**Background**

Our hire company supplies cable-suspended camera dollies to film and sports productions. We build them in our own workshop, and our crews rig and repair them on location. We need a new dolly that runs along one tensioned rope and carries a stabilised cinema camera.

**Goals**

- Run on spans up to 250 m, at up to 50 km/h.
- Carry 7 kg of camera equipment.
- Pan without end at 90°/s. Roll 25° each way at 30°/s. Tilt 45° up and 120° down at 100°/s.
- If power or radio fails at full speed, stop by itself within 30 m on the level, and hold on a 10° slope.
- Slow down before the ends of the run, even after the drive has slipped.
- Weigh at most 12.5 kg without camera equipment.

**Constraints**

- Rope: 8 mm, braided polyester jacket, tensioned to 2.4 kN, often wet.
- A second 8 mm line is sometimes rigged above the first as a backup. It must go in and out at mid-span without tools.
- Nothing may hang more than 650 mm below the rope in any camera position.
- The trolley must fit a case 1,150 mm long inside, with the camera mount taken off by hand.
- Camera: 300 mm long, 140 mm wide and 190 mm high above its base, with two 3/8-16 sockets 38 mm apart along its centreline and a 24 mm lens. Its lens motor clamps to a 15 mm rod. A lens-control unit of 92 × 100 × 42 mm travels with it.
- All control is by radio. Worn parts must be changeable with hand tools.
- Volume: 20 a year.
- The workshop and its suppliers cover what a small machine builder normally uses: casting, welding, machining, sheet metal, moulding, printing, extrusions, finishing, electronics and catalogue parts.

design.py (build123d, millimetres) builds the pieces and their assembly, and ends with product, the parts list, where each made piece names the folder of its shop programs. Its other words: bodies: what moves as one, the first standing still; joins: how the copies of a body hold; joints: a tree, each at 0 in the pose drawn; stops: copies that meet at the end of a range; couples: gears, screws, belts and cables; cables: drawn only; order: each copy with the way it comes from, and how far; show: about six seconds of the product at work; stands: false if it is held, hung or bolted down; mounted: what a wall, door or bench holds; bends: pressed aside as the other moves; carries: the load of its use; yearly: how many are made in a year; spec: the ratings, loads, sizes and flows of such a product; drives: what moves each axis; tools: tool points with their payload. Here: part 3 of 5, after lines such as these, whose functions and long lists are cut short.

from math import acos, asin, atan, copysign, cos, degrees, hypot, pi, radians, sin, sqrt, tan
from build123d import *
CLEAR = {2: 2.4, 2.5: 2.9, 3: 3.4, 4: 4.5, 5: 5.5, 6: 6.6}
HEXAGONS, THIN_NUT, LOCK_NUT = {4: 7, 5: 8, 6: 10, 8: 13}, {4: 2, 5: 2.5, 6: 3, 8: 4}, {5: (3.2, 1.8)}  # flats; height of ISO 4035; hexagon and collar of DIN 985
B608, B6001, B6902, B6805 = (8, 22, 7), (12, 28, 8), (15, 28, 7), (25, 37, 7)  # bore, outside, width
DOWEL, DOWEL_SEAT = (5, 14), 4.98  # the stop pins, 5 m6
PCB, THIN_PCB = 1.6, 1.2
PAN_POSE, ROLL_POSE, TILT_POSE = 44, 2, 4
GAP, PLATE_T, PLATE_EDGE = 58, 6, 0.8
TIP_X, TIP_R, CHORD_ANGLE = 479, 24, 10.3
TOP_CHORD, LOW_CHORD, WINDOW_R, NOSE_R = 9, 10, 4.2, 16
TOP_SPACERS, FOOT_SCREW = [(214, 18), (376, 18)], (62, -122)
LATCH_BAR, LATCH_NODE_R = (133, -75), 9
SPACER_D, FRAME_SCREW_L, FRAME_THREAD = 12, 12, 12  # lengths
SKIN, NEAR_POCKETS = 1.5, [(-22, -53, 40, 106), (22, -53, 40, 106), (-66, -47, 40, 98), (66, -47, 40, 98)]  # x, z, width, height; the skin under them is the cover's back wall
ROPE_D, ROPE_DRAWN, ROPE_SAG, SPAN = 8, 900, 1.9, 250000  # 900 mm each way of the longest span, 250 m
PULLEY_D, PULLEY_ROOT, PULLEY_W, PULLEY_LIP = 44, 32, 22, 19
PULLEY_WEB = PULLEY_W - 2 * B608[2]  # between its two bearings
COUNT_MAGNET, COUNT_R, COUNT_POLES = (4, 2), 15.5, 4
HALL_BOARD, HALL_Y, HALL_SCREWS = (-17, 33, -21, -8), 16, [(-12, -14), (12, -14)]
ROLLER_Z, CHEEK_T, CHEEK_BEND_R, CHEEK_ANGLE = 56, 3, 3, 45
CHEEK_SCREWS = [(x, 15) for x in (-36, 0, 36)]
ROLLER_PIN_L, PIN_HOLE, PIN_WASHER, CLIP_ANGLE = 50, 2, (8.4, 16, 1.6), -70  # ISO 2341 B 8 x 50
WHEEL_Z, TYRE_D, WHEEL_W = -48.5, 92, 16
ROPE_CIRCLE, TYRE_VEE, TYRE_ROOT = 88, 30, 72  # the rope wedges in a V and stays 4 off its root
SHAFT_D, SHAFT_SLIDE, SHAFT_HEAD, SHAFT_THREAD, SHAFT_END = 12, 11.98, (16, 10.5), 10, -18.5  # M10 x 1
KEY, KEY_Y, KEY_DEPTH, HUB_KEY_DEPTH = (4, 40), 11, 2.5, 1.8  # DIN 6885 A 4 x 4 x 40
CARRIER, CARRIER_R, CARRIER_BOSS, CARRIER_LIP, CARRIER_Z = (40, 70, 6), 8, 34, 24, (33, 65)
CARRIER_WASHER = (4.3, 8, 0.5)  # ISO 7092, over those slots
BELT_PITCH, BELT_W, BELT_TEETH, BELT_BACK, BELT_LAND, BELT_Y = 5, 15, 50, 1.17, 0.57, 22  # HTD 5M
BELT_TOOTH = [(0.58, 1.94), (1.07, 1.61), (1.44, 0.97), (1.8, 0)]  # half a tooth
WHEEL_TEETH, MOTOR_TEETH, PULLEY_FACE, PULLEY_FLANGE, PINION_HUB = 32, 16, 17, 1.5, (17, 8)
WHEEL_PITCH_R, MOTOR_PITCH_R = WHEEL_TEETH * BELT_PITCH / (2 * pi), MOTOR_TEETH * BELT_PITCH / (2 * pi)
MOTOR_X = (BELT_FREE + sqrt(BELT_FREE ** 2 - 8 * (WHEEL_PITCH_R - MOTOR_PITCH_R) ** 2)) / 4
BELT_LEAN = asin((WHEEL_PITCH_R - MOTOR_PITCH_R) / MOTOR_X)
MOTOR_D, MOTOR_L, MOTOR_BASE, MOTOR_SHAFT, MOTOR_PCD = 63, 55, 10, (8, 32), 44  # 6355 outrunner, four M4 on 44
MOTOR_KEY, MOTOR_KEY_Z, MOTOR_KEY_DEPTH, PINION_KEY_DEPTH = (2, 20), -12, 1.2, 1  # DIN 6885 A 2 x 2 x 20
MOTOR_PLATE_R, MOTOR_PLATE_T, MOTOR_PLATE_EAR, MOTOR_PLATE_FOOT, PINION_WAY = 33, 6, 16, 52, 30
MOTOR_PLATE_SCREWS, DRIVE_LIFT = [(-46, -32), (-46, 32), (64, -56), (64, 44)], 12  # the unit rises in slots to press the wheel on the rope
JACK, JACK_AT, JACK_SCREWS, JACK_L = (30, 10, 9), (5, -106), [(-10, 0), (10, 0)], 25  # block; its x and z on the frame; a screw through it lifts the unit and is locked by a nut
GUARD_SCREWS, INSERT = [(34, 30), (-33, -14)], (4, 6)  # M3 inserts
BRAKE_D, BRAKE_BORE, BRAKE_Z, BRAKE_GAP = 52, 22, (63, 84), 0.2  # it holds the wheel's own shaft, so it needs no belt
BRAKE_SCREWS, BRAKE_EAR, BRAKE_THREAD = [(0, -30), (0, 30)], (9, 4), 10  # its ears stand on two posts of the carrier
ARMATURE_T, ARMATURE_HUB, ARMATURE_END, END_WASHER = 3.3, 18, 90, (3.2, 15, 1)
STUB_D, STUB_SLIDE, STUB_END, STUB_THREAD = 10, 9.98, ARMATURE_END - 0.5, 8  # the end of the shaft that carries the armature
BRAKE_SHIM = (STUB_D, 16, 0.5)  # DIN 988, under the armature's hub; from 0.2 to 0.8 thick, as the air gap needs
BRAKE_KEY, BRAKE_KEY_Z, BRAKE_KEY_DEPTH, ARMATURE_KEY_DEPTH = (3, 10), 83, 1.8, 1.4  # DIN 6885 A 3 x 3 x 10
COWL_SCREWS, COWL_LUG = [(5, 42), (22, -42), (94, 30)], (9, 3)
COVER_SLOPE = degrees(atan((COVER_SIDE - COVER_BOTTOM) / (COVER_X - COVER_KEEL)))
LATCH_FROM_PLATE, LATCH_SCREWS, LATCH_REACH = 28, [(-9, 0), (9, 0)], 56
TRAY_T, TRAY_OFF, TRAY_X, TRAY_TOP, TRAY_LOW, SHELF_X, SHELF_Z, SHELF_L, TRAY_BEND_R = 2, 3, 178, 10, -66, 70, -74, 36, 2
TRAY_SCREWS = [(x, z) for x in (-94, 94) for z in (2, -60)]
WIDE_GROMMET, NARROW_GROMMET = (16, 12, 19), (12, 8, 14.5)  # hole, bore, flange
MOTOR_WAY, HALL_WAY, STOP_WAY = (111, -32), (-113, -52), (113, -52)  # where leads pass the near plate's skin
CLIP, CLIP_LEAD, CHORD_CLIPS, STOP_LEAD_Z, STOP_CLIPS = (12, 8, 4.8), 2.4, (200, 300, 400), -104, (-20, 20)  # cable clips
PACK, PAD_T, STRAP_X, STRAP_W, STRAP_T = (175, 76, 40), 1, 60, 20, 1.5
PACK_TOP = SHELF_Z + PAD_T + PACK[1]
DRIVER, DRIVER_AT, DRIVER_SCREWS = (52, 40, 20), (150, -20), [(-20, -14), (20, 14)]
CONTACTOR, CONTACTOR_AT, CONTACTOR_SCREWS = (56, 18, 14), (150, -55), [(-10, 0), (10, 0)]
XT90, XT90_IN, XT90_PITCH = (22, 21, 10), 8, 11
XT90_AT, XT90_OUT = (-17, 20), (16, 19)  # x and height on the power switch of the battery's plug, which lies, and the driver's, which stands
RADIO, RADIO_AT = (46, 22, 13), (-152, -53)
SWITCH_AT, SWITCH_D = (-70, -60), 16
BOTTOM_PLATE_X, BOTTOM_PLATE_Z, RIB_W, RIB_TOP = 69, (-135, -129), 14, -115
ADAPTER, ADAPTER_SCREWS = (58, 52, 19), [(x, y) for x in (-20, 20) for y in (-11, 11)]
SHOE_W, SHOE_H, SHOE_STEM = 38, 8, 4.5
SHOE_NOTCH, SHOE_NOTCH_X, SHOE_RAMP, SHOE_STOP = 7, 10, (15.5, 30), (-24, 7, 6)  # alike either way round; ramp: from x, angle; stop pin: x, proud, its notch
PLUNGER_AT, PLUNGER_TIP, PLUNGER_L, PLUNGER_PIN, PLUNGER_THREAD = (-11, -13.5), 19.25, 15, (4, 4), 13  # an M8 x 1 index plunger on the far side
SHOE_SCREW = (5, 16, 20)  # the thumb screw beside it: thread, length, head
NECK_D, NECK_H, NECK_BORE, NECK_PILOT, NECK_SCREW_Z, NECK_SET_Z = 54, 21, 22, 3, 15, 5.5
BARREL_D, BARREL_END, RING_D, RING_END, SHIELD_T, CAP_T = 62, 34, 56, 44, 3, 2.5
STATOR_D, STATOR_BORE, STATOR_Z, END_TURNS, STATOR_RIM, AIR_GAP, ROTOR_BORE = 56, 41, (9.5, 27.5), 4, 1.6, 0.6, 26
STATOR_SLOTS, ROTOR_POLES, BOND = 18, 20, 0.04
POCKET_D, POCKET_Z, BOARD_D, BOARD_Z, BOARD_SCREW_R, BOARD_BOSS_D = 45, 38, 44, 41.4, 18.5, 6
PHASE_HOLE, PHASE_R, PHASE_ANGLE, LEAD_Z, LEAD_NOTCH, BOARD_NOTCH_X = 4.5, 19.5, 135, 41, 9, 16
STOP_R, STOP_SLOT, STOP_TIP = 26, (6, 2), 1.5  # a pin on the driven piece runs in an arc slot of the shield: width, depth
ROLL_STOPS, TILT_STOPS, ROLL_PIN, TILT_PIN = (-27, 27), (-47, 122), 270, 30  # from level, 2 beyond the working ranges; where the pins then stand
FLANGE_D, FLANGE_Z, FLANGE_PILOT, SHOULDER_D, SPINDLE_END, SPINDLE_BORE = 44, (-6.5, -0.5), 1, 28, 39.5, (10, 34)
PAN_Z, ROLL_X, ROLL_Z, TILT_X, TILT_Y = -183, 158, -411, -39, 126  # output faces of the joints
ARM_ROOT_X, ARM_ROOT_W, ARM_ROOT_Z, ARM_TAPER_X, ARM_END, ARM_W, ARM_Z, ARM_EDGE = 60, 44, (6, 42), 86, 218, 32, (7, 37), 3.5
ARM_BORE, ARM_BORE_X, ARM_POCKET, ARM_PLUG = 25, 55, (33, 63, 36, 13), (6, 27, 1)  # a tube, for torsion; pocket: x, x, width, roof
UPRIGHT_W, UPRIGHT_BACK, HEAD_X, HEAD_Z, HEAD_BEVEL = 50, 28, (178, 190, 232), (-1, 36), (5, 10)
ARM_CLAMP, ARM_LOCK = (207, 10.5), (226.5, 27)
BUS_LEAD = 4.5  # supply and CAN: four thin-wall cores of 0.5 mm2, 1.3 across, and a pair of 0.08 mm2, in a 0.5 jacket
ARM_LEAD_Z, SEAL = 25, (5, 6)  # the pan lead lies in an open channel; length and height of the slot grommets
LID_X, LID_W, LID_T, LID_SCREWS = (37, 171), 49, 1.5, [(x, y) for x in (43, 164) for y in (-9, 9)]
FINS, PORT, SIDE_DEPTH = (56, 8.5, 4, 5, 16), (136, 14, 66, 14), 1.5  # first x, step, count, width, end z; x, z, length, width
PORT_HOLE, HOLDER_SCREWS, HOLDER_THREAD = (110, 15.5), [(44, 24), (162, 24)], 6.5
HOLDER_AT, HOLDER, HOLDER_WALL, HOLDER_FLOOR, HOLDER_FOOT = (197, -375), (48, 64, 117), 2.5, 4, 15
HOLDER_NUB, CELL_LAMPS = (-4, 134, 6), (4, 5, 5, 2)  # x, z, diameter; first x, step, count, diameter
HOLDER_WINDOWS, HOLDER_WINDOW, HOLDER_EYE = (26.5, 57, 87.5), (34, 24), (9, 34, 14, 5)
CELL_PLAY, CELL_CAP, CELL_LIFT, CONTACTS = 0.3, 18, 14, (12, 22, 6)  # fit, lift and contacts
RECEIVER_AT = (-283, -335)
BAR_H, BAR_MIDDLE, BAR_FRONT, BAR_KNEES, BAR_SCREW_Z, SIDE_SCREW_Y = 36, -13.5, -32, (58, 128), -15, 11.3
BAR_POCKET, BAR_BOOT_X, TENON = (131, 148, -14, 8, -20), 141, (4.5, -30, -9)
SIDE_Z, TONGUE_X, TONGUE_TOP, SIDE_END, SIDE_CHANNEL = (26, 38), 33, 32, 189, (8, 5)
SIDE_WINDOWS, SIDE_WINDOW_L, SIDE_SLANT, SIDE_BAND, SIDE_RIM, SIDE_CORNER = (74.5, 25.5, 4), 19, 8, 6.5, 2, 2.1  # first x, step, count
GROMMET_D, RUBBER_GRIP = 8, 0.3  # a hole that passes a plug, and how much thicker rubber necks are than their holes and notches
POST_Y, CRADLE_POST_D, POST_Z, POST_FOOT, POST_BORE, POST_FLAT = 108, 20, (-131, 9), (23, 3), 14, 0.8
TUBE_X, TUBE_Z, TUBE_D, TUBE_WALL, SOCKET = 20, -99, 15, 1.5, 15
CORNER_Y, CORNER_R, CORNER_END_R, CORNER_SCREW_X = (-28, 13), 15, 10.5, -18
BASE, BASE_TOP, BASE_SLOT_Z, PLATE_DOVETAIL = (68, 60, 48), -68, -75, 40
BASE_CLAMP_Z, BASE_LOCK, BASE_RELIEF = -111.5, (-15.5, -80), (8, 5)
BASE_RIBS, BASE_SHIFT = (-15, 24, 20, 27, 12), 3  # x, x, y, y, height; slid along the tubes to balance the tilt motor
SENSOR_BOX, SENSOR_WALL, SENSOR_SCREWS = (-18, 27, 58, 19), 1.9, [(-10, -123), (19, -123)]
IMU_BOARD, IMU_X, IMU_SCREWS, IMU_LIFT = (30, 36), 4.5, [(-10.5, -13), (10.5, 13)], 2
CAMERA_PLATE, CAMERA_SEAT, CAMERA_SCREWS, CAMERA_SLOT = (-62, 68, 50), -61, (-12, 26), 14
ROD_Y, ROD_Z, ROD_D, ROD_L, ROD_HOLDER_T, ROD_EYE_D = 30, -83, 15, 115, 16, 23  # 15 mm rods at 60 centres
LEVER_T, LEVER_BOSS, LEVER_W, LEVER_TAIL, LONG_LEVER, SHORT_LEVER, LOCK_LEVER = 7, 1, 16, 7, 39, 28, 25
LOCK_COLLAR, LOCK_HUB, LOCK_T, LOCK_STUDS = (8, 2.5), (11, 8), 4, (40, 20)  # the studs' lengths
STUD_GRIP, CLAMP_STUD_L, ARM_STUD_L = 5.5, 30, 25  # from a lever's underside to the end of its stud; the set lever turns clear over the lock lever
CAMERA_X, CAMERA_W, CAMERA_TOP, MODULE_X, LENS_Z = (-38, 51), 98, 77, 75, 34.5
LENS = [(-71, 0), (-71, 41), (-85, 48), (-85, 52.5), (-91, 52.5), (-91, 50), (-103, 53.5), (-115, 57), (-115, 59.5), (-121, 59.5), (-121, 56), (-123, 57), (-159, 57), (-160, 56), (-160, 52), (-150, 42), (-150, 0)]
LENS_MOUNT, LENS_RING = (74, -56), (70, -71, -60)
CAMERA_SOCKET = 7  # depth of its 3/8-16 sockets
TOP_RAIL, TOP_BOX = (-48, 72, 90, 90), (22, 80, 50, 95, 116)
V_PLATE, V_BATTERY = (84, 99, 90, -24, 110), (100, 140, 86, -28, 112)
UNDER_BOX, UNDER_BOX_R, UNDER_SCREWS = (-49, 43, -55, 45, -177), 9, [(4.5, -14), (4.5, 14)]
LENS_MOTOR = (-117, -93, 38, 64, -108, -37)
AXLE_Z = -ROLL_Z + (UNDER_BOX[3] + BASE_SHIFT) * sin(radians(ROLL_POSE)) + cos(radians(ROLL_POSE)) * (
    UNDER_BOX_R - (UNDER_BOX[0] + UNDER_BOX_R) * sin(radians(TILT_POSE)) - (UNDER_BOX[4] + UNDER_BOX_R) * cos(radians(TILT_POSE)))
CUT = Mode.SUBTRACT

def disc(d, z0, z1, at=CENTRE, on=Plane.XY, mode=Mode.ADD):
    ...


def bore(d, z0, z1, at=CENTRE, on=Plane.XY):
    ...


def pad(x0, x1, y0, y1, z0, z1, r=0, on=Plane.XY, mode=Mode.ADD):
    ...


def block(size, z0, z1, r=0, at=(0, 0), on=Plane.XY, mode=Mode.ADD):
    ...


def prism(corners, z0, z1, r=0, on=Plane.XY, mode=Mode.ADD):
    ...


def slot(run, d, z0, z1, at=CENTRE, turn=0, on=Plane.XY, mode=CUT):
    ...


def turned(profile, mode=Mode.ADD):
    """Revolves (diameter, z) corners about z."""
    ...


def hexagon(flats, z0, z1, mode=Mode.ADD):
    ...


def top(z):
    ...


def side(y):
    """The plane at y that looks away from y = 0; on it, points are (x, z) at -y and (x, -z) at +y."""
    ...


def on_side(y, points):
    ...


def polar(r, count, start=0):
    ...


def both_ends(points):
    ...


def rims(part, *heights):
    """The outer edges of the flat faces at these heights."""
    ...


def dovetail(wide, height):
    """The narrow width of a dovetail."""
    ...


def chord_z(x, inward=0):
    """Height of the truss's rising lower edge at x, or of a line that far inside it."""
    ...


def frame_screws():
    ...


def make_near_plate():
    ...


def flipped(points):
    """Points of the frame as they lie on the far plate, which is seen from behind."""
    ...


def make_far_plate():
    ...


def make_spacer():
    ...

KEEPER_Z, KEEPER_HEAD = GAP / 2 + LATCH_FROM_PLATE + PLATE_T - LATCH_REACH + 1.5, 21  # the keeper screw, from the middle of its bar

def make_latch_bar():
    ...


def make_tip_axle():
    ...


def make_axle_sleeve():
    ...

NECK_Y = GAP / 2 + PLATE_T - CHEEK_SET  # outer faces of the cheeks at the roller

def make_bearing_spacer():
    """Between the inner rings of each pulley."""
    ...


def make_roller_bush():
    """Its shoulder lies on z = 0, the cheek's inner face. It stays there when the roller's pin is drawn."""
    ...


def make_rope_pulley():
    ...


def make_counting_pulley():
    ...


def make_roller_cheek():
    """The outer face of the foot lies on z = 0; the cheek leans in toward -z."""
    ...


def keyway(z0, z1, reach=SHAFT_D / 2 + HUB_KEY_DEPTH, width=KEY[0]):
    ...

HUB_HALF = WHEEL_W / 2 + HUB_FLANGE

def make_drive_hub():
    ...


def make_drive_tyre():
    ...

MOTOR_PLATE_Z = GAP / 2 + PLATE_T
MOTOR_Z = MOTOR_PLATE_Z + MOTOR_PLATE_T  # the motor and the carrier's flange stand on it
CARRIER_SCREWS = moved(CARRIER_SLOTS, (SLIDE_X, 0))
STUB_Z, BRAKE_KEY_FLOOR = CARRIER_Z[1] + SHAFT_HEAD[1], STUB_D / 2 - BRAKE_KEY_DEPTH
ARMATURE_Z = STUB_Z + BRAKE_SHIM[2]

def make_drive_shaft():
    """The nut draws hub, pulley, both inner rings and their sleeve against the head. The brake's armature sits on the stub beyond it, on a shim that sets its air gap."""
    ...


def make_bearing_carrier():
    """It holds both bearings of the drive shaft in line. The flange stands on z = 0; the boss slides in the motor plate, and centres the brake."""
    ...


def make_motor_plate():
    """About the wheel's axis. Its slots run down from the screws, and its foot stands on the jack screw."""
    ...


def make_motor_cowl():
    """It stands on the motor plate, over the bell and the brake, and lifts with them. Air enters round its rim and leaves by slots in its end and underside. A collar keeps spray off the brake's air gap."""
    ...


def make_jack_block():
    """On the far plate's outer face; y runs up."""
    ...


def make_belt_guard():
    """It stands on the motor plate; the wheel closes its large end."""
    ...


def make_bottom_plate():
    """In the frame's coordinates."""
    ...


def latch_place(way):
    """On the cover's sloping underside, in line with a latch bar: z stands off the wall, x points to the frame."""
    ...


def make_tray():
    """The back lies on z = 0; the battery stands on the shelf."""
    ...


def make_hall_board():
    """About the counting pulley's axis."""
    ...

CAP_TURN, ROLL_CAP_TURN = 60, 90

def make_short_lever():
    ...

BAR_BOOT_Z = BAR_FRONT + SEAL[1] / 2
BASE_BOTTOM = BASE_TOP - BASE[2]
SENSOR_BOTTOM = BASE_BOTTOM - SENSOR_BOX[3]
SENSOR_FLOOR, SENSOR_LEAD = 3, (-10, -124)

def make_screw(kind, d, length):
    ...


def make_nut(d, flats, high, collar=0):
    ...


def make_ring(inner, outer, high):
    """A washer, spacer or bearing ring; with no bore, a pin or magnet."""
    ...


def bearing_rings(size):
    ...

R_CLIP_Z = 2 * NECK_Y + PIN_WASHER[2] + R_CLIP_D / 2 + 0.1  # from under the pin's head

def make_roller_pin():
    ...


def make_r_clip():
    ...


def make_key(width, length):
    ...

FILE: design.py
def make_lock_lever():
    """The handle of a ratchet lever. Lifted against its spring, it swings back free of its stud, so a narrow swing is enough."""
    (d, high), low = LOCK_HUB, LOCK_COLLAR[1]
    with BuildPart() as handle:
        disc(d, low, low + high)
        slot(LOCK_LEVER - 3, 6, low + high - LOCK_T, low + high, [(LOCK_LEVER / 2 - 1.5, 0)], mode=Mode.ADD)
        chamfer(rims(handle.part, low + high), 0.8)
        bore(6, low, low + high)
    return handle.part


def make_lock_stud(length):
    (d, low), end = LOCK_COLLAR, LOCK_COLLAR[1] + LOCK_HUB[1] - 1
    with BuildPart() as stud:
        turned([(0, -length), (3, -length), (4, 0.5 - length), (4, 0), (d, 0), (d, low), (6, low), (6, end), (0, end)])
        hexagon(2.5, end - 2, end, CUT)
    return stud.part


CAMERA_THREAD, CAMERA_PITCH, CAMERA_SCREW_L = 9.525, 25.4 / 16, 12  # 3/8-16; it stands 5 above the plate, inside the 5.5 of an ISO 1222 socket


def make_camera_screw():
    with BuildPart() as screw:
        turned([(0, -CAMERA_SCREW_L), (CAMERA_THREAD, -CAMERA_SCREW_L), (CAMERA_THREAD, 0), (16, 0), (16, 4), (0, 4)])
        hexagon(4.76, 1.5, 4, CUT)
    return screw.part


def square_neck(z0, z1):
    """It fills an open notch, and is moulded on its lead."""
    block((SEAL[1], LEAD_NOTCH + RUBBER_GRIP), z0, z1)


def make_boot():
    """A ribbed cable boot; its neck points to -z."""
    ribs = [(d - k * 0.9, z + k * 3.4) for k in range(3) for d, z in ((10, 0.8), (10, 2.6), (7.5, 2.8), (7.5, 4))]
    with BuildPart() as boot:
        turned([(0, 0), (10, 0), *ribs[1:], (0, ribs[-1][1])])
        square_neck(-4, 0)
        bore(BUS_LEAD, -4, ribs[-1][1])
    return boot.part


def make_slot_grommet():
    with BuildPart() as grommet:
        square_neck(-SEAL[0], 0)
        bore(BUS_LEAD, -SEAL[0], 0)
    return grommet.part

def make_arm_plug():
    depth, flange, high = ARM_PLUG
    with BuildPart() as plug:
        turned([(0, 0), (ARM_BORE - 3, 0), (ARM_BORE - 3, -depth), (ARM_BORE - 1, -depth), (ARM_BORE + 0.05, 1 - depth), (ARM_BORE + 0.05, 0), (flange, 0), (flange - high, high), (0, high)])
    return plug.part


def make_grommet():
    with BuildPart() as grommet:
        turned([(3, -3), (GROMMET_D + RUBBER_GRIP, -3), (GROMMET_D + RUBBER_GRIP, 0), (GROMMET_D + 2, 0), (GROMMET_D + 2, 0.7), (GROMMET_D + 1, 1.2), (3, 1.2)])
    return grommet.part


def make_panel_grommet(hole, inner, flange, panel, split=0):
    """The panel's outer face lies on z = 0."""
    back = -panel - 2
    with BuildPart() as grommet:
        turned([(inner, back), (flange - 2, back), (flange, back + 1), (flange, -panel), (hole, -panel), (hole, 0), (flange, 0), (flange, 1), (flange - 2, 2), (inner, 2)])
        if split:
            pad(0, flange, -split / 2, split / 2, back, 2, mode=CUT)
    return grommet.part


def make_cable_clip():
    """The lead runs along x."""
    with BuildPart() as clip:
        block(CLIP, 0, 1, 1)
        block((CLIP[0] / 2, 5), 1, CLIP[2])
        bore(2.5, -CLIP[0], CLIP[0], [(0, CLIP_LEAD)], Plane.YZ)
        block((CLIP[0], 1.6), CLIP_LEAD, CLIP[2], mode=CUT)
    return clip.part


def make_cable_tie():
    """Round a side arm's spine, along x."""
    inner, outer = SIDE_Z
    with BuildPart() as tie:
        pad(-SIDE_BAND - 1, SIDE_BAND + 1, inner - 1, outer + 1, -1.25, 1.25, 1, Plane.YZ)
        pad(-SIDE_BAND, SIDE_BAND, inner, outer, -1.25, 1.25, on=Plane.YZ, mode=CUT)
        block((4.7, 5), inner - 4, inner - 0.4, 1, (0, 3))
    return tie.part


def make_insert():
    d, length = INSERT
    with BuildPart() as insert:
        turned([(3, 0), (d, 0), (d, -length), (3, -length)])
    return insert.part


# ---- Travel drive, bought
ROPE_LOW, ROPE_HIGH = -(PULLEY_ROOT + ROPE_D) / 2 - 0.02, WHEEL_Z + ROPE_CIRCLE / 2 + 0.04


def make_rope():
    end = ROPE_LOW + (ROPE_DRAWN - TIP_X) * tan(radians(ROPE_SAG))
    with BuildPart() as rope:
        with BuildLine(Plane.XZ) as run:
            FilletPolyline((-ROPE_DRAWN, end), (-TIP_X, ROPE_LOW), (0, ROPE_HIGH), (TIP_X, ROPE_LOW), (ROPE_DRAWN, end), radius=ROPE_CIRCLE / 2)
        with BuildSketch(Plane(run.line @ 0, z_dir=run.line % 0)):
            Circle(ROPE_D / 2)
        sweep(path=run.line)
    return rope.part


def toothed(teeth, first):
    """A flanged HTD 5M pulley about z = 0, with a groove at the angle first."""
    outer, half = teeth * BELT_PITCH / pi - 2 * BELT_LAND, PULLEY_FACE / 2
    with BuildSketch(top(-half)) as teeth_outline:
        Circle(outer / 2)
        with PolarLocations(outer / 2, teeth, first):
            RectangleRounded(4.32, 3.75, 1.45, mode=CUT)
    extrude(teeth_outline.sketch, amount=PULLEY_FACE)
    disc(round(outer + 4), half, half + PULLEY_FLANGE)
    disc(round(outer + 4), -half - PULLEY_FLANGE, -half)


BELT_RUN = MOTOR_X * cos(BELT_LEAN)
PULLEY_HALF = PULLEY_FACE / 2 + PULLEY_FLANGE


def make_wheel_pulley():
    with BuildPart() as part:
        toothed(WHEEL_TEETH, degrees(pi / 2 - BELT_LEAN + BELT_PITCH / 2 / WHEEL_PITCH_R))
        bore(SHAFT_D, -PULLEY_HALF, PULLEY_HALF)
        keyway(-PULLEY_HALF, PULLEY_HALF)
    return part.part


PINION_SCREW_Z, MOTOR_KEY_FLOOR = PULLEY_HALF + PINION_HUB[1] / 2, MOTOR_SHAFT[0] / 2 - MOTOR_KEY_DEPTH


def make_motor_pulley():
    with BuildPart() as part:
        toothed(MOTOR_TEETH, degrees(pi / 2 - BELT_LEAN - (BELT_PITCH / 2 - BELT_RUN) / MOTOR_PITCH_R))
        disc(PINION_HUB[0], PULLEY_HALF, PULLEY_HALF + PINION_HUB[1])
        bore(MOTOR_SHAFT[0], -PULLEY_HALF, PULLEY_HALF + PINION_HUB[1])
        keyway(-PULLEY_HALF, PULLEY_HALF + PINION_HUB[1], MOTOR_SHAFT[0] / 2 + PINION_KEY_DEPTH, MOTOR_KEY[0])
        bore(4, 0, PINION_HUB[0], [(0, PINION_SCREW_Z)], Plane.YZ)
        bore(4, -PINION_HUB[0], 0, [(0, PINION_SCREW_Z)], Plane.XZ)
    return part.part


def on_belt(s, h):
    """The point s along the belt, clockwise from the top of the wheel's pulley, and h outside its pitch line."""
    r1, r2, a = WHEEL_PITCH_R, MOTOR_PITCH_R, BELT_LEAN
    if s < BELT_RUN:
        return (r1 + h) * sin(a) + s * cos(a), (r1 + h) * cos(a) - s * sin(a)
    s -= BELT_RUN
    if s < r2 * (pi - 2 * a):
        return MOTOR_X + (r2 + h) * cos(pi / 2 - a - s / r2), (r2 + h) * sin(pi / 2 - a - s / r2)
    s -= r2 * (pi - 2 * a)
    if s < BELT_RUN:
        return MOTOR_X + (r2 + h) * sin(a) - s * cos(a), -(r2 + h) * cos(a) - s * sin(a)
    turn = a - pi / 2 - (s - BELT_RUN) / r1
    return (r1 + h) * cos(turn), (r1 + h) * sin(turn)


def make_belt():
    half = [(u, 0.02 - BELT_LAND - depth + 0.04 * (not depth)) for u, depth in BELT_TOOTH]
    inside = [on_belt((k + 0.5) * BELT_PITCH + u, h) for k in range(BELT_TEETH) for u, h in [(-u, h) for u, h in half[::-1]] + half]
    first, second = on_belt(0, BELT_BACK), on_belt(BELT_RUN, BELT_BACK)
    with BuildPart() as belt:
        with BuildSketch(top(-BELT_W / 2)):
            with BuildLine():
                Line(first, second)
                ThreePointArc(second, (MOTOR_X + MOTOR_PITCH_R + BELT_BACK, 0), (second[0], -second[1]))
                Line((second[0], -second[1]), (first[0], -first[1]))
                ThreePointArc((first[0], -first[1]), (-WHEEL_PITCH_R - BELT_BACK, 0), first)
            make_face()
        extrude(amount=BELT_W, dir=(0, 0, 1))
        prism(inside, -BELT_W, BELT_W, mode=CUT)
    return belt.part


def make_motor_stator():
    """The mounting face lies on z = 0; the shaft leaves toward -z."""
    with BuildPart() as stator:
        turned([(MOTOR_SHAFT[0] + 0.1, 0), (MOTOR_D - 6, 0), (MOTOR_D, 3), (MOTOR_D, MOTOR_BASE), (46, MOTOR_BASE), (46, 15), (52, 15), (52, 44), (46, 44), (44, 48), (MOTOR_SHAFT[0] + 0.1, 48)])
        bore(4, 0, 8, polar(MOTOR_PCD / 2, 4, 45))
    return stator.part


def make_motor_bell():
    d, reach = MOTOR_SHAFT
    with BuildPart() as bell:
        turned([(0, -reach), (d, -reach), (d, 48.2), (16, 48.2), (16, 51), (53.4, 51), (53.4, MOTOR_BASE + 1), (MOTOR_D, MOTOR_BASE + 1), (MOTOR_D, MOTOR_L - 4), (MOTOR_D - 8, MOTOR_L), (0, MOTOR_L)])
        bore(11, 50, MOTOR_L, polar(17, 6))
        slot(MOTOR_KEY[1] - MOTOR_KEY[0], MOTOR_KEY[0], MOTOR_KEY_FLOOR, d, [(0, MOTOR_KEY_Z)], 90, Plane.YZ)
    return bell.part


def make_brake_body():
    """Its magnet pulls the armature onto its poles, unless its coil cancels the field. In the wheel's coordinates."""
    (back, poles), (ear, thick) = BRAKE_Z, BRAKE_EAR
    with BuildPart() as body:
        disc(BRAKE_D, back, poles)
        slot(2 * BRAKE_SCREWS[1][1], ear, back, back + thick, turn=90, mode=Mode.ADD)
        bore(BRAKE_BORE, back, poles)
        bore(CARRIER_BOSS, back, CARRIER_Z[1] + BRAKE_GAP)
        bore(CLEAR[4], back, back + thick, BRAKE_SCREWS)
    return body.part


def make_brake_armature():
    """The disc is riveted to its hub by a flat spring, which holds it off the poles; drawn released and in one"""
    face = BRAKE_Z[1] + BRAKE_GAP
    with BuildPart() as armature:
        disc(BRAKE_D, face, face + ARMATURE_T)
        disc(BRAKE_D - 12, face + ARMATURE_T, ARMATURE_END)
        disc(ARMATURE_HUB, ARMATURE_Z, face)
        bore(STUB_D, ARMATURE_Z, ARMATURE_END)
        keyway(ARMATURE_Z, ARMATURE_END, STUB_D / 2 + ARMATURE_KEY_DEPTH, BRAKE_KEY[0])
    return armature.part


def make_drive_battery():
    with BuildPart() as pack:
        block(PACK, 0, PACK[2])
        fillet(pack.edges().filter_by(Axis.X), 3)
    return pack.part


def make_battery_pad():
    """It lines the tray and its shelf."""
    half = PACK[0] / 2 + 1.5
    with BuildPart() as foam:
        pad(-half, half, SHELF_Z, PACK_TOP, 0, SHELF_L)
        fillet(foam.edges().filter_by(Axis.X).group_by(Axis.Y)[0].sort_by(Axis.Z)[0], TRAY_BEND_R)
        pad(-half, half, SHELF_Z + PAD_T, PACK_TOP, PAD_T, SHELF_L, mode=CUT)
    return foam.part


def make_strap():
    """About its own middle; it passes through the tray and round the battery."""
    high, front, t = PACK_TOP, TRAY_T + PAD_T + PACK[2], STRAP_T
    with BuildPart() as strap:
        pad(SHELF_Z - TRAY_T - t, high + t, -t, front + t, -STRAP_W / 2, STRAP_W / 2, 2, Plane.YZ)
        pad(SHELF_Z - TRAY_T, high, 0, front, -STRAP_W / 2, STRAP_W / 2, 0.5, Plane.YZ, CUT)
    return strap.part


SUPPLY_X = CONTACTOR_AT[0] + XT90_OUT[0]


def make_motor_driver():
    with BuildPart() as driver:
        block(DRIVER, 0, DRIVER[2] - 6, 3)
        for k in range(-3, 4):
            block((DRIVER[0] - 8, 2), DRIVER[2] - 6, DRIVER[2], at=(0, 5.5 * k))
        block(XT90[1:], DRIVER[2] - 6, DRIVER[2], 1, (SUPPLY_X - DRIVER_AT[0], 0))  # its own supply leads rise from here
        bore(3, 0, 7, DRIVER_SCREWS)
    return driver.part


XT90_MOUTH, XT90_FLOOR = XT90_AT[0] + XT90[0] / 2 - XT90_IN, XT90_OUT[1] - XT90[0] / 2


def make_power_switch():
    (_, width, high), (_, z), out = XT90, XT90_AT, (XT90_OUT[0], 0)
    with BuildPart() as switch:
        block(CONTACTOR, 0, CONTACTOR[2], 2)
        block((20, 8), 2, CONTACTOR[2] - 2, 1, (0, -CONTACTOR[1] / 2))  # the fuse
        block((width + 2, high + 2), XT90_MOUTH, XT90_MOUTH + 18, 1, (0, z), Plane.YZ)  # the battery's socket
        block((width, high), XT90_MOUTH, XT90_MOUTH + XT90_IN, 2, (0, z), Plane.YZ, CUT)
        block((width + 2, high + 2), CONTACTOR[2], XT90_FLOOR + XT90_IN, 1, out)  # the driver's socket
        block((width, high), XT90_FLOOR, XT90_FLOOR + XT90_IN, 2, out, mode=CUT)
        bore(3, 0, 7, CONTACTOR_SCREWS)
    return switch.part


def make_battery_plug():
    length, width, high = XT90
    with BuildPart() as plug:
        block((width + 0.04, high + 0.04), -length / 2, length / 2, 2, on=Plane.YZ)
    return plug.part


def make_radio():
    with BuildPart() as radio:
        block(RADIO, 0, RADIO[2], 2)
        chamfer(rims(radio.part, RADIO[2]), 1)
    return radio.part


def make_stop_button():
    """The panel's face lies on z = 0."""
    with BuildPart() as button:
        turned([(0, -26), (12, -26), (12, -20), (SWITCH_D, -20), (SWITCH_D, 0), (19, 0), (18, 2), (13, 2), (13, 4), (0, 4)])
    return button.part


BAIL_Z = 7.8


def make_latch():
    """The base lies on z = 0; x points to the keeper."""
    with BuildPart() as latch:
        pad(-13, 13, -7, 7, 0, 1.2, 3)
        pad(-4, 4, -7, 7, 1.2, 9)
        prism([(-15, 3.5), (-15, 2), (-4, 5), (14, 5), (14, 9.5), (-2, 9.5)], -6, 6, on=Plane.XZ)
        bore(CLEAR[3], 0, 1.2, LATCH_SCREWS)
        bore(6.2, 1.2, 11, LATCH_SCREWS)
        bore(2, -7, 7, [(1, BAIL_Z)], Plane.XZ)
    return latch.part


def make_latch_bail():
    with BuildPart() as bail:
        pad(0, LATCH_REACH + 4, -9.2, 9.2, BAIL_Z - 0.7, BAIL_Z + 0.7, 4)
        pad(1.7, LATCH_REACH + 2, -7.2, 7.2, 0, 2 * BAIL_Z, 2, mode=CUT)
        pad(0.3, 1.7, -9, 9, 0, 2 * BAIL_Z, mode=CUT)
        pad(-1, 0.3, -7.2, 7.2, 0, 2 * BAIL_Z, mode=CUT)
        disc(2, -9.2, 9.2, [(1, BAIL_Z)], Plane.XZ)
    return bail.part


# ---- Gimbal, bought
def make_stator():
    low, high = STATOR_Z
    with BuildPart() as stator:
        disc(STATOR_D - BOND, low, high)
        bore(STATOR_BORE, low, high)
        with Locations((0, 0, (low + high) / 2)):
            with PolarLocations(STATOR_BORE / 2, STATOR_SLOTS):
                Box(2.4, 1.2, high - low, mode=CUT)
    return stator.part


def make_windings():
    (low, high), outer, inner = STATOR_Z, STATOR_D - 2 * STATOR_RIM - 1, STATOR_BORE + 2.6
    with BuildPart() as windings:
        for face, way in ((low, -1), (high, 1)):
            turned([(inner, face), (outer, face), (outer, face + way * (END_TURNS - 1)), (outer - 2, face + way * END_TURNS), (inner + 2, face + way * END_TURNS), (inner, face + way * (END_TURNS - 1))])
            with Locations((0, 0, face + way * END_TURNS)):
                with PolarLocations((outer + inner) / 4, STATOR_SLOTS):
                    Box(outer - inner, 0.9, 1.5 * END_TURNS, mode=CUT)
    return windings.part


def make_rotor():
    (low, high), outer = STATOR_Z, STATOR_BORE - 2 * AIR_GAP
    with BuildPart() as rotor:
        disc(outer, low, high)
        bore(ROTOR_BORE, low, high)
        with Locations((0, 0, (low + high) / 2)):
            with PolarLocations(outer / 2, ROTOR_POLES):
                Box(5, 0.5, high - low, mode=CUT)
    return rotor.part


def make_gimbal_battery():
    """In the holder's coordinates."""
    (length, width, height), gap = HOLDER, HOLDER_WALL + CELL_PLAY
    with BuildPart() as battery:
        pad(gap, length - gap, gap - width / 2, width / 2 - gap, HOLDER_FLOOR + 0.2, height, 2)
        pad(0.5, length + 1, -width / 2 + 0.3, width / 2 - 0.3, height, height + CELL_CAP, 3)
        chamfer(rims(battery.part, height + CELL_CAP), 1.5)
        pad(-HOLDER_WALL, 1, -12, 12, height, height + 4)  # hook over the holder's front wall
        pad(-HOLDER_WALL, -CELL_PLAY, -12, 12, height - 8, height)
        block((CONTACTS[0] + 0.4, CONTACTS[1] + 0.4), 0, HOLDER_FLOOR + CONTACTS[2], at=(gap + CONTACTS[0] / 2, 0), mode=CUT)
        bore(9, height + CELL_CAP - 1, height + CELL_CAP, [(length - 12, 0)])
        first, step, count, d = CELL_LAMPS
        bore(d, height + CELL_CAP - 1, height + CELL_CAP, [(first + k * step, 0) for k in range(count)])
        window_top = HOLDER_WINDOWS[-1] + HOLDER_WINDOW[1] / 2
        for y in (gap - width / 2, width / 2 - gap):  # release tabs and their barbs
            prism(on_yz([(0, window_top), (0.9, window_top), (0, window_top - 5)], y), length / 2 - 8, length / 2 + 8, on=Plane.YZ)
            pad(2, 25, y, y + (gap + 1) * (1 if y > 0 else -1), height + 1, height + CELL_CAP - 3)
    return battery.part


def on_yz(points, y):
    return [(y + (out if y > 0 else -out), z) for out, z in points]


def make_battery_contacts():
    with BuildPart() as contacts:
        block(CONTACTS, HOLDER_FLOOR, HOLDER_FLOOR + CONTACTS[2], 1, (HOLDER_WALL + CELL_PLAY + CONTACTS[0] / 2, 0))
    return contacts.part


def make_gimbal_receiver():
    """Its tape pad lies on x = 0, and its top at z = 0."""
    length = RECEIVER_AT[0] - RECEIVER_AT[1]
    with BuildPart() as receiver:
        prism([(-4, 0), (-14, 0), (-15, -20), (-19, -36), (-19, -length), (-10, -length), (-10, 5 - length), (-4, 5 - length)], -12, 12, 1, Plane.XZ)
        pad(-4, 0, -9, 9, 8 - length, 26 - length)
    return receiver.part


# ---- Camera package, in the cradle's coordinates
ALONG_LENS = Plane((0, 0, LENS_Z), (0, 1, 0), (1, 0, 0))


def screw_heads(d, points, y):
    """Socket heads that lie sunk in a side of a bought unit."""
    points, face = on_side(y, points), side(y)
    bore(d, -2, 0, points, face)
    disc(d - 1.2, -2, -0.2, points, face)
    with BuildSketch(face.offset(-1.5)) as sockets:
        with Locations(*points):
            RegularPolygon(d / 4.5, 6)
    extrude(sockets.sketch, amount=1.5, dir=face.z_dir, mode=CUT)


def make_camera():
    (front, back), half = CAMERA_X, CAMERA_W / 2
    with BuildPart() as camera:
        pad(front, back, -half, half, CAMERA_SEAT, CAMERA_TOP)
        chamfer(camera.edges().filter_by(Axis.Z).group_by(Axis.X)[0], 5)
        pad(back, MODULE_X, -half + 2, half - 2, -15, CAMERA_TOP)
        pad(MODULE_X, V_PLATE[0], -half + 6, half - 6, -20, CAMERA_TOP)
        prism([(front, -2), (front - 17, -5), (front - 18, -20), (front - 16, -45), (front - 12, -49), (front, -49)], -36, 36, on=Plane.XZ)  # fan
        disc(LENS_MOUNT[0], LENS_MOUNT[1], front, on=ALONG_LENS)
        disc(LENS_MOUNT[0] + 5, LENS_MOUNT[1] + 2, LENS_MOUNT[1] + 10, on=ALONG_LENS)
        disc(60, LENS_RING[2], LENS_MOUNT[1], on=ALONG_LENS)
        for y in (-half, half):
            face = side(y)
            for x0, x1 in ((-14, -4), (4, 14), (32, 42)):
                prism(on_side(y, [(x0, 48), (x1, 48), (x1, CAMERA_TOP), (x0, CAMERA_TOP)]), -2.5, 0, on=face, mode=CUT)
            for x0, x1 in ((-12, 14), (32, 42)):
                prism(on_side(y, [(x0, CAMERA_SEAT), (x1, CAMERA_SEAT), (x1, -35), (x0, -35)]), -2.5, 0, on=face, mode=CUT)
            prism(on_side(y, [(-33, 14), (-33, -20), (46, -20), (46, 42), (-16, 42)]), 0, 3, on=face)
            with BuildSketch(Plane((0, y, 52), (1, 0, 0), (0, 1, 0))):  # the swelling that runs back from the mount
                with BuildLine():
                    Polyline((front + 5, 0), (front + 5, 8), (8, 6), (23, 0), close=True)
                make_face()
            revolve(axis=Axis((0, y, 52), (1, 0, 0)))
            screw_heads(7, [(-22, 70), (23, 70), (-22, -54), (23, -54)], y)
            prism(on_side(y, [(64, 48), (74, 48), (74, 76), (64, 76)]), -2, 1, 2, face)
            screw_heads(7, [(69, 70)], y + copysign(1, y))
        pad(back + 1, back + 17, -half - 5, -half + 2, -12, 36, 1)  # recording slot
        bore(CAMERA_THREAD, CAMERA_SEAT, CAMERA_SEAT + CAMERA_SOCKET, [(x, 0) for x in CAMERA_SCREWS])
    return camera.part


def make_camera_card():
    with BuildPart() as card:
        pad(CAMERA_X[1] + 3, CAMERA_X[1] + 15, -CAMERA_W / 2 - 13, -CAMERA_W / 2 - 5, -9, 33, 2)
    return card.part


def make_lens():
    """About z, which is the camera's x."""
    with BuildPart() as lens:
        turned([(2 * r, x) for x, r in LENS])
        for (x, r), count in ((LENS[3], 66), (LENS[8], 74)):  # iris and focus gears
            with BuildSketch(top(x - 6)) as gaps:
                with PolarLocations(r, count):
                    Rectangle(2.6, 2.2)
            extrude(gaps.sketch, amount=6, mode=CUT)
    return lens.part


def make_lens_glass():
    x, r = LENS[-2]
    with BuildPart() as glass:
        with BuildSketch(Plane.XZ):
            with BuildLine():
                Polyline((0, x - 7), (0, x), (r, x))
                TangentArc((0, x - 7), (r, x), tangent=(1, 0))
            make_face()
        revolve(axis=Axis.Z)
    return glass.part


def make_top_rail():
    x0, x1, width, high = TOP_RAIL
    with BuildPart() as rail:
        pad(x0, x1, -width / 2, width / 2, CAMERA_TOP, high, 3)
        for y in (-width / 2, width / 2):
            bore(6.35, -8, 0, on_side(y, [(x1 - 5 - 9 * k, (CAMERA_TOP + high) / 2) for k in range(12)]), side(y))
        pad(-20, 8, -20, 20, high, high + 4, 2)
        with Locations((x0 + 5, -25, high)):
            Cylinder(6, 9, align=(Align.CENTER, Align.CENTER, Align.MIN))
        disc(19, high + 9, high + 15, [(x0 + 5, -25)])
    return rail.part


def make_top_box():
    x0, x1, width, low, high = TOP_BOX
    with BuildPart() as box:
        pad(x0, x1, -width / 2, width / 2, low, high, 3)
        chamfer(rims(box.part, high), 1.5)
        pad(x0 + 6, x1 - 9, -15, 15, TOP_RAIL[3], low)
        disc(10, high, high + 6, [(x1 - 12, 0)])
        disc(18, high + 6, high + 9, [(x1 - 12, 0)])
    return box.part


def make_plug():
    """A push-pull plug, along z."""
    with BuildPart() as plug:
        turned([(0, 0), (8, 0), (8, 3), (10, 3), (10, 12), (9, 12), (9, 14), (10, 14), (10, 20), (8, 26), (6, 26), (5, 36), (0, 36)])
    return plug.part


def make_camera_battery():
    (p0, p1, plate_w, plate_low, plate_high), (x0, x1, width, low, high) = V_PLATE, V_BATTERY
    with BuildPart() as battery:
        pad(x0, x1, -width / 2, width / 2, low, high)
        fillet(battery.edges().filter_by(Axis.Y).group_by(Axis.X)[-1], 10)
        fillet(battery.edges().filter_by(lambda e: abs(e.center().Y) > 1 and e.center().X > x0 + 1), 7)
        for y in (-width / 2, width / 2):
            for k in range(14):
                prism(on_side(y, [(x0 + 8, 62 - 6 * k), (x1, 62 - 6 * k), (x1, 59.5 - 6 * k), (x0 + 8, 59.5 - 6 * k)]), -1.5, 0, on=side(y), mode=CUT)
        for k in range(5):  # charge lamps and their button
            block((7, 2), -0.8, 0, at=(x0 + 12, 101 - 5 * k), on=side(-width / 2), mode=CUT)
        block((6, 6), 0, 0.6, 1, (x0 + 13, 72), side(-width / 2))
        pad(p1, x0, -25, 25, plate_low, plate_high - 20)
        pad(p0, p1, plate_low, plate_high, -plate_w / 2, plate_w / 2, 4, Plane.XZ)
        slot(6, 7, 0, 3, [(p1 - 4, 43)], 90, side(-plate_w / 2), Mode.ADD)  # release button
    return battery.part


UNDER_SOCKETS, UNDER_HEADS = [(-33, -152), (-16, -163), (20, -162)], [(35, -141), (33, -153), (35, -170), (-43, -169), (-43, -141), (-2, -162)]
UNDER_STRAP = [(-40, -136), (-1, -138), (-2, -144), (10, -153), (12, -157), (-6, -154), (-6, -149), (-24, -145), (-40, -143)]
AERIAL_AT = (-46, -153)


def make_under_box():
    x0, x1, y0, y1, low = UNDER_BOX
    with BuildPart() as box:
        pad(x0, x1, low, SENSOR_BOTTOM, -y1, -y0, UNDER_BOX_R, Plane.XZ)
        chamfer(box.faces().sort_by(Axis.Y)[0].edges(), 1.5)
        bore(4, SENSOR_BOTTOM - 8, SENSOR_BOTTOM, UNDER_SCREWS)
        screw_heads(5, UNDER_HEADS, y0)
    return box.part


def make_under_strap():
    with BuildPart() as strap:
        prism(UNDER_STRAP, 0, 0.8, 0.8, side(UNDER_BOX[2]))
    return strap.part


def make_socket():
    with BuildPart() as socket:
        turned([(0, 0), (14, 0), (14, 2), (9.6, 2), (9.6, 11), (7.5, 11), (7.5, 5), (0, 5)])
    return socket.part


def make_aerial():
    with BuildPart() as aerial:
        turned([(0, 0), (12, 0), (12, 19), (8.5, 29), (6, 31), (4.5, 42), (6, 42), (6, 48), (0, 48)])
    return aerial.part


def make_lens_motor():
    x0, x1, y0, y1, low, high = LENS_MOTOR
    middle = (x0 + x1) / 2
    with BuildPart() as motor:
        pad(x0, x1, y0 + 2, y1, low, high, 3)
        pad(middle - 7, middle + 7, y0 + 6, y1 - 6, low - 6, low, 2)
        pad(middle - 6, middle + 6, y0 + 4, y1 - 2, high, high + 24, 2)
        disc(31, x0 - 4, middle - 6, [((y0 + y1) / 2, high + 16.5)], Plane.YZ)
        pad(ROD_Y - 12, y0 + 2, ROD_Z - 25, ROD_Z + 12, middle - 6, middle + 6, 4, Plane.YZ)  # rod clamp
        pad(y0 - 4, y0 + 4, ROD_Z - 20, ROD_Z + 8, middle - 6, middle + 6, on=Plane.YZ)
        bore(ROD_D, x0, x1, [(ROD_Y, ROD_Z)], Plane.YZ)
        pad(x0, x1, ROD_Y - 0.6, ROD_Y + 0.6, low, ROD_Z, mode=CUT)
        bore(CLEAR[4], -ROD_Y, 12 - ROD_Y, [(middle, ROD_Z - 14)], Plane.XZ)
        bore(4, -ROD_Y - 11, -ROD_Y, [(middle, ROD_Z - 14)], Plane.XZ)
    return motor.part


# ---- Places
FLIP = Rot(180, 0, 0)
FRAME = Pos(0, 0, AXLE_Z)
FROM_NEAR = FRAME * Plane.XZ.location  # points are (x, z); its z runs to the cover's side
FROM_FAR = FRAME * Plane((0, 0, 0), (-1, 0, 0), (0, 1, 0)).location
NEAR, FAR = FROM_NEAR * Pos(0, 0, GAP / 2), FROM_FAR * Pos(0, 0, GAP / 2)
NEAR_FACE, FAR_FACE = NEAR * Pos(0, 0, PLATE_T), FAR * Pos(0, 0, PLATE_T)
TRAY = NEAR_FACE * Pos(0, 0, TRAY_OFF)
ON_TRAY = TRAY * Pos(0, 0, TRAY_T)
IDLERS = [FROM_NEAR * Pos(x, z) for x, z in ((-TIP_X, 0), (TIP_X, 0), (0, ROLLER_Z))]
WHEEL = FROM_NEAR * Pos(0, WHEEL_Z) * FLIP
MOTOR_AXIS = WHEEL * Pos(MOTOR_X, 0)
MOTOR, ON_MOTOR_PLATE = MOTOR_AXIS * Pos(0, 0, MOTOR_Z), WHEEL * Pos(0, 0, MOTOR_Z)
JACK_PLACE = FAR_FACE * Pos(*flipped([JACK_AT])[0])
JACK_SCREW = JACK_PLACE * Pos(0, WHEEL_Z - MOTOR_PLATE_FOOT - JACK_L - JACK_AT[1], JACK[2] / 2) * Rot(90, 0, 0)
HALL = FROM_NEAR * Pos(-TIP_X, 0, -HALL_Y)
LATCHES = [NEAR_FACE * latch_place(way) for way in (-1, 1)]
LATCH_BARS = [FROM_NEAR * Pos(way * LATCH_BAR[0], LATCH_BAR[1]) * Rot(0, 0, way * COVER_SLOPE) for way in (-1, 1)]
ADAPTER_AT = FRAME * Pos(0, 0, BOTTOM_PLATE_Z[0])
PLUNGER = ADAPTER_AT * side(PLUNGER_TIP + PLUNGER_L).location * Pos(*on_side(1, [PLUNGER_AT])[0])
SHOE_CLAMP = ADAPTER_AT * side(dovetail(SHOE_W, SHOE_H) / 2 + SHOE_SCREW[1]).location * Pos(SHOE_NOTCH_X, ADAPTER[2] - SHOE_H / 2)
NECK = FRAME * Pos(0, 0, PAN_Z - FLANGE_Z[0] - NECK_PILOT)

GIMBAL = FRAME * Rot(0, 0, PAN_POSE)
ROLLED = GIMBAL * Pos(0, 0, ROLL_Z) * Rot(-ROLL_POSE, 0, 0)
CRADLE = ROLLED * Pos(TILT_X, 0, 0) * Rot(0, -TILT_POSE, 0)
HOLDER_PLACE = GIMBAL * Pos(HOLDER_AT[0], 0, HOLDER_AT[1])
# pan, roll, tilt and the idle tilt pivot: the housings, and the spindles that turn in them
HOUSINGS = [GIMBAL * Pos(0, 0, PAN_Z) * FLIP, GIMBAL * Plane((ROLL_X, 0, ROLL_Z), (0, 0, 1), (1, 0, 0)).location, *[ROLLED * Pos(TILT_X, 0, 0) * side(y).location for y in (-TILT_Y, TILT_Y)]]
SPINDLES = [FRAME * Pos(0, 0, PAN_Z) * FLIP, ROLLED * Plane((ROLL_X, 0, 0), (0, 1, 0), (1, 0, 0)).location, *[CRADLE * side(y).location for y in (-TILT_Y, TILT_Y)]]
ARM, UPRIGHT, NEAR_TILT, FAR_TILT = HOUSINGS
BAR = SPINDLES[1]
CAPS = [h * Rot(0, 0, turn) for h, turn in zip(HOUSINGS, (CAP_TURN, ROLL_CAP_TURN, CAP_TURN, CAP_TURN))]
POSTS = [CRADLE * Pos(0, -POST_Y, 0), CRADLE * Pos(0, POST_Y, 0) * Rot(0, 0, 180)]
HEADS_AT = [post * Plane.XZ.location for post in POSTS]
CORNERS = [CRADLE * Pos(0, 0, TUBE_Z) * side(y).location for y in (-POST_Y, POST_Y)]
SLED = CRADLE * Pos(0, BASE_SHIFT, 0)  # the camera base and all that it carries
ROD_HOLDER = SLED * Plane((CAMERA_PLATE[0], 0, 0), (0, -1, 0), (-1, 0, 0)).location
IMU = SLED * Pos(IMU_X, 0, BASE_BOTTOM - IMU_LIFT) * FLIP
LENS_PLACE = SLED * ALONG_LENS.location

LONG_LEVERS = [corner * Pos(CORNER_SCREW_X, 0, CORNER_Y[1] + THIN_NUT[5]) for corner in CORNERS]
BASE_LEVER = SLED * Plane((-BASE[0] / 2 - THIN_NUT[5], 0, BASE_CLAMP_Z), (0, 0, 1), (-1, 0, 0)).location * Rot(0, 0, 35)
SET_LEVER = UPRIGHT * side(ARM_W / 2 + ARM_STUD_L - STUD_GRIP).location * Pos(*on_side(1, [ARM_CLAMP])[0]) * Rot(0, 0, -90)
STOP_PINS = [ADAPTER_AT * Pos(SHOE_STOP[0], 0, SHOE_H - ADAPTER[2] - SHOE_STOP[1]), BAR * Pos(STOP_R, 0, STOP_TIP - DOWEL[1]),
             SPINDLES[2] * Pos(*polar(STOP_R, 1, TILT_PIN)[0], STOP_TIP - DOWEL[1])]

BOOTS = [UPRIGHT * Pos(-RING_D / 2, 0, LEAD_Z) * Rot(0, -90, 0), BAR * Pos(-BAR_BOOT_X, -BAR_H / 2, BAR_BOOT_Z) * Rot(90, 0, 90)]
SLOT_GROMMETS = [UPRIGHT * Pos(x, 0, z) * Rot(0, 90, 0) for x, z in ((RING_D / 2, LEAD_Z), (LID_X[1], ARM_LEAD_Z))]
GROMMETS = [UPRIGHT * side(UPRIGHT_W / 2 - SIDE_DEPTH).location * Pos(*on_side(1, [PORT_HOLE])[0]), SLED * Pos(SENSOR_BOX[1], *SENSOR_LEAD) * Rot(0, 90, 0)]
LOCK_LEVERS = [UPRIGHT * side(UPRIGHT_W / 2).location * Pos(*on_side(1, [ARM_LOCK])[0]) * Rot(0, 0, -40),
               SLED * side(-BASE[1] / 2).location * Pos(*BASE_LOCK) * Rot(0, 0, 195)]

KEEPERS = [bar * Plane.XZ.location * Pos(0, KEEPER_Z) for bar in LATCH_BARS]
CLIPS = [FAR * FLIP * Pos(x, -chord_z(x, LOW_CHORD / 2)) * Rot(0, 0, -CHORD_ANGLE) for x in CHORD_CLIPS] + [NEAR * Pos(x, STOP_LEAD_Z) * FLIP for x in STOP_CLIPS]
PINION_SCREWS = [MOTOR_AXIS * Rot(0, 0, turn) * Pos(tip + 4, 0, BELT_Y + PINION_SCREW_Z) * Rot(0, 90, 0) for turn, tip in ((0, MOTOR_KEY_FLOOR + MOTOR_KEY[0]), (90, MOTOR_SHAFT[0] / 2))]


def spread(place, points, z=0, flip=False):
    return [place * Pos(x, y, z) * (FLIP if flip else Pos()) for x, y in points]


def put(piece, places):
    return [place * piece for place in places]


def screws(kind, d, length, places):
    return put(make_screw(kind, d, length), places)


def each(places, z, flip=False):
    return [place * Pos(0, 0, z) * (FLIP if flip else Pos()) for place in places]


if __name__ == "__main__":
    idler_inner, idler_outer = bearing_rings(B608)
    drive_inner, drive_outer = bearing_rings(B6001)
    front_inner, front_outer = bearing_rings(B6805)
    rear_inner, rear_outer = bearing_rings(B6902)
    idler_bearings = [idler * Pos(0, 0, z) for idler in IDLERS for z in (-PULLEY_W / 2, PULLEY_WEB / 2)]
    drive_bearings = [WHEEL * Pos(0, 0, z) for z in (CARRIER_Z[0], CARRIER_Z[1] - B6001[2])]
    driven = HOUSINGS[:3]
    joint_boards = each(driven, BOARD_Z + THIN_PCB, True)
    rope_pulley, spacer, short_lever, xt90 = make_rope_pulley(), make_spacer(), make_short_lever(), make_battery_plug()

    assembly = Compound(children=[
        FRAME * make_rope(),  # Track rope-1
        NEAR * make_near_plate(),  # Near plate-1
        FAR * make_far_plate(),  # Far plate-1
        *put(spacer, spread(FROM_NEAR, both_ends(TOP_SPACERS))),  # Spacer
        *put(make_latch_bar(), LATCH_BARS),  # Latch bar
        *put(make_tip_axle(), IDLERS[:2]),  # Tip axle
        *put(make_axle_sleeve(), each(IDLERS[:2], PULLEY_W / 2)),  # Axle sleeve
        FRAME * make_bottom_plate(),  # Bottom plate-1
        *screws("ISO7380", 5, FRAME_SCREW_L, spread(FAR_FACE, frame_screws()) + spread(NEAR_FACE, frame_screws())),  # Frame screw
        IDLERS[0] * make_counting_pulley(),  # Counting pulley-1
        *put(rope_pulley, IDLERS[1:]),  # Rope pulley
        *put(idler_inner, idler_bearings),  # Idler bearing inner
        *put(idler_outer, idler_bearings),  # Idler bearing outer
        *put(make_bearing_spacer(), each(IDLERS, -PULLEY_WEB / 2)),  # Bearing spacer
        *put(make_ring(0, *COUNT_MAGNET), spread(IDLERS[0], polar(COUNT_R, COUNT_POLES), -PULLEY_W / 2)),  # Counting magnet
        HALL * make_hall_board(),  # Hall board-1
        *put(make_ring(2.7, 5, GAP / 2 - HALL_Y), spread(HALL, HALL_SCREWS, flip=True)),  # Hall spacer
        *screws("ISO7045", 2.5, 20, spread(HALL, HALL_SCREWS, PCB)),  # Hall screw
        *put(make_roller_cheek(), [FAR_FACE, NEAR_FACE]),  # Roller cheek
        *put(make_roller_bush(), [IDLERS[2] * turn * Pos(0, 0, NECK_Y - CHEEK_T) for turn in (FLIP, Pos())]),  # Roller bush
        *screws("ISO10642", 3, 12, spread(FAR_FACE, CHEEK_SCREWS) + spread(NEAR_FACE, CHEEK_SCREWS)),  # Cheek screw
        *put(make_nut(3, 5.5, 2.4, 1.6), spread(FAR, CHEEK_SCREWS, flip=True) + spread(NEAR, CHEEK_SCREWS, flip=True)),  # Cheek nut
        IDLERS[2] * Pos(0, 0, -NECK_Y) * Rot(0, 0, CLIP_ANGLE) * make_roller_pin(),  # Roller pin-1
        IDLERS[2] * Pos(0, 0, NECK_Y) * make_ring(*PIN_WASHER),  # Pin washer-1
        IDLERS[2] * Pos(0, 0, R_CLIP_Z - NECK_Y) * Rot(0, 0, CLIP_ANGLE) * make_r_clip(),  # R-clip-1
        ON_MOTOR_PLATE * make_bearing_carrier(),  # Bearing carrier-1
        *put(make_ring(*CARRIER_WASHER), spread(ON_MOTOR_PLATE, CARRIER_SCREWS, CARRIER[2])),  # Carrier washer
        *screws("ISO7380", 4, 12, spread(ON_MOTOR_PLATE, CARRIER_SCREWS, CARRIER[2] + CARRIER_WASHER[2])),  # Carrier screw
        *put(drive_inner, drive_bearings),  # Drive bearing inner
        *put(drive_outer, drive_bearings),  # Drive bearing outer
        WHEEL * Pos(0, 0, CARRIER_Z[0] + B6001[2]) * make_ring(SHAFT_D + 0.1, 16, CARRIER_Z[1] - CARRIER_Z[0] - 2 * B6001[2]),  # Shaft sleeve-1
        WHEEL * make_drive_shaft(),  # Drive shaft-1
        WHEEL * Pos(SHAFT_D / 2 - KEY_DEPTH, 0, KEY_Y) * make_key(*KEY),  # Key-1
        WHEEL * make_drive_hub(),  # Drive hub-1
        WHEEL * make_drive_tyre(),  # Drive tyre-1
        WHEEL * Pos(0, 0, BELT_Y) * make_wheel_pulley(),  # Wheel pulley-1
        WHEEL * Pos(0, 0, BELT_Y + PULLEY_HALF) * make_ring(SHAFT_D, 17, 1),  # Shaft ring-1
        WHEEL * Pos(0, 0, -HUB_HALF) * FLIP * make_ring(SHAFT_THREAD, 16, 1),  # Shaft washer-1
        WHEEL * Pos(0, 0, -HUB_HALF - 1) * FLIP * make_nut(SHAFT_THREAD, 16, 5),  # Shaft nut-1
        WHEEL * Pos(0, 0, BELT_Y) * make_belt(),  # Belt-1
        WHEEL * make_belt_guard(),  # Belt guard-1
        *put(make_insert(), spread(WHEEL, GUARD_SCREWS, MOTOR_PLATE_Z)),  # Guard insert
        *screws("ISO7380", 3, 12, spread(ON_MOTOR_PLATE, GUARD_SCREWS)),  # Guard screw
        WHEEL * Pos(0, 0, MOTOR_PLATE_Z) * make_motor_plate(),  # Motor plate-1
        MOTOR * make_motor_stator(),  # Drive motor stator-1
        MOTOR * make_motor_bell(),  # Drive motor bell-1
        *screws("ISO10642", 4, 12, spread(MOTOR, polar(MOTOR_PCD / 2, 4, 45), -MOTOR_PLATE_T, True)),  # Motor screw
        *screws("ISO7380", 5, 12, spread(ON_MOTOR_PLATE, MOTOR_PLATE_SCREWS)),  # Motor plate screw
        JACK_PLACE * make_jack_block(),  # Jack block-1
        *screws("ISO7380", 4, 16, spread(JACK_PLACE, JACK_SCREWS, JACK[2])),  # Jack block screw
        JACK_SCREW * make_screw("ISO4762", 4, JACK_L),  # Jack screw-1
        JACK_PLACE * Pos(0, -JACK[1] / 2, JACK[2] / 2) * Rot(90, 0, 0) * make_nut(4, HEXAGONS[4], THIN_NUT[4]),  # Jack nut-1
        MOTOR_AXIS * Pos(0, 0, BELT_Y) * make_motor_pulley(),  # Motor pulley-1
        MOTOR * Pos(MOTOR_KEY_FLOOR, 0, MOTOR_KEY_Z) * make_key(*MOTOR_KEY),  # Motor key-1
        *screws("ISO4026", 4, 4, PINION_SCREWS),  # Pulley set screw
        WHEEL * make_brake_body(),  # Brake body-1
        *screws("ISO4762", 4, 12, spread(WHEEL, BRAKE_SCREWS, BRAKE_Z[0] + BRAKE_EAR[1])),  # Brake screw
        WHEEL * Pos(0, 0, STUB_Z) * make_ring(*BRAKE_SHIM),  # Brake shim-1
        WHEEL * Pos(BRAKE_KEY_FLOOR, 0, BRAKE_KEY_Z) * make_key(*BRAKE_KEY),  # Brake key-1
        WHEEL * make_brake_armature(),  # Brake armature-1
        WHEEL * Pos(0, 0, ARMATURE_END) * make_ring(*END_WASHER),  # Armature washer-1
        WHEEL * Pos(0, 0, ARMATURE_END + END_WASHER[2]) * make_screw("ISO7380", 3, 8),  # Armature screw-1
        ON_MOTOR_PLATE * make_motor_cowl(),  # Motor cowl-1
        *screws("ISO7380", 3, 8, spread(ON_MOTOR_PLATE, COWL_SCREWS, COWL_LUG[1])),  # Cowl screw
        *put(make_stop_button(), spread(FAR_FACE, flipped([SWITCH_AT]))),  # Stop button-1
        *put(make_nut(SWITCH_D, 19, 2.5), spread(FAR, flipped([SWITCH_AT]), flip=True)),  # Stop button nut-1
        TRAY * make_tray(),  # Tray-1
        *put(make_ring(4.2, 8, TRAY_OFF), spread(NEAR_FACE, TRAY_SCREWS)),  # Tray spacer
        *screws("ISO7380", 4, 10, spread(ON_TRAY, TRAY_SCREWS)),  # Tray screw
        NEAR * Pos(*MOTOR_WAY, SKIN) * make_panel_grommet(*WIDE_GROMMET, SKIN),  # Wide grommet-1
        *put(make_panel_grommet(*NARROW_GROMMET, SKIN), spread(NEAR, [HALL_WAY, STOP_WAY], SKIN)),  # Narrow grommet
        *put(make_cable_clip(), CLIPS),  # Cable clip
        ON_TRAY * make_battery_pad(),  # Battery pad-1
        ON_TRAY * Pos(0, PACK_TOP - PACK[1] / 2, PAD_T) * make_drive_battery(),  # Drive battery-1
        *put(make_strap(), spread(TRAY, both_ends([(STRAP_X, 0)]))),  # Battery strap
        ON_TRAY * Pos(*DRIVER_AT) * make_motor_driver(),  # Motor driver-1
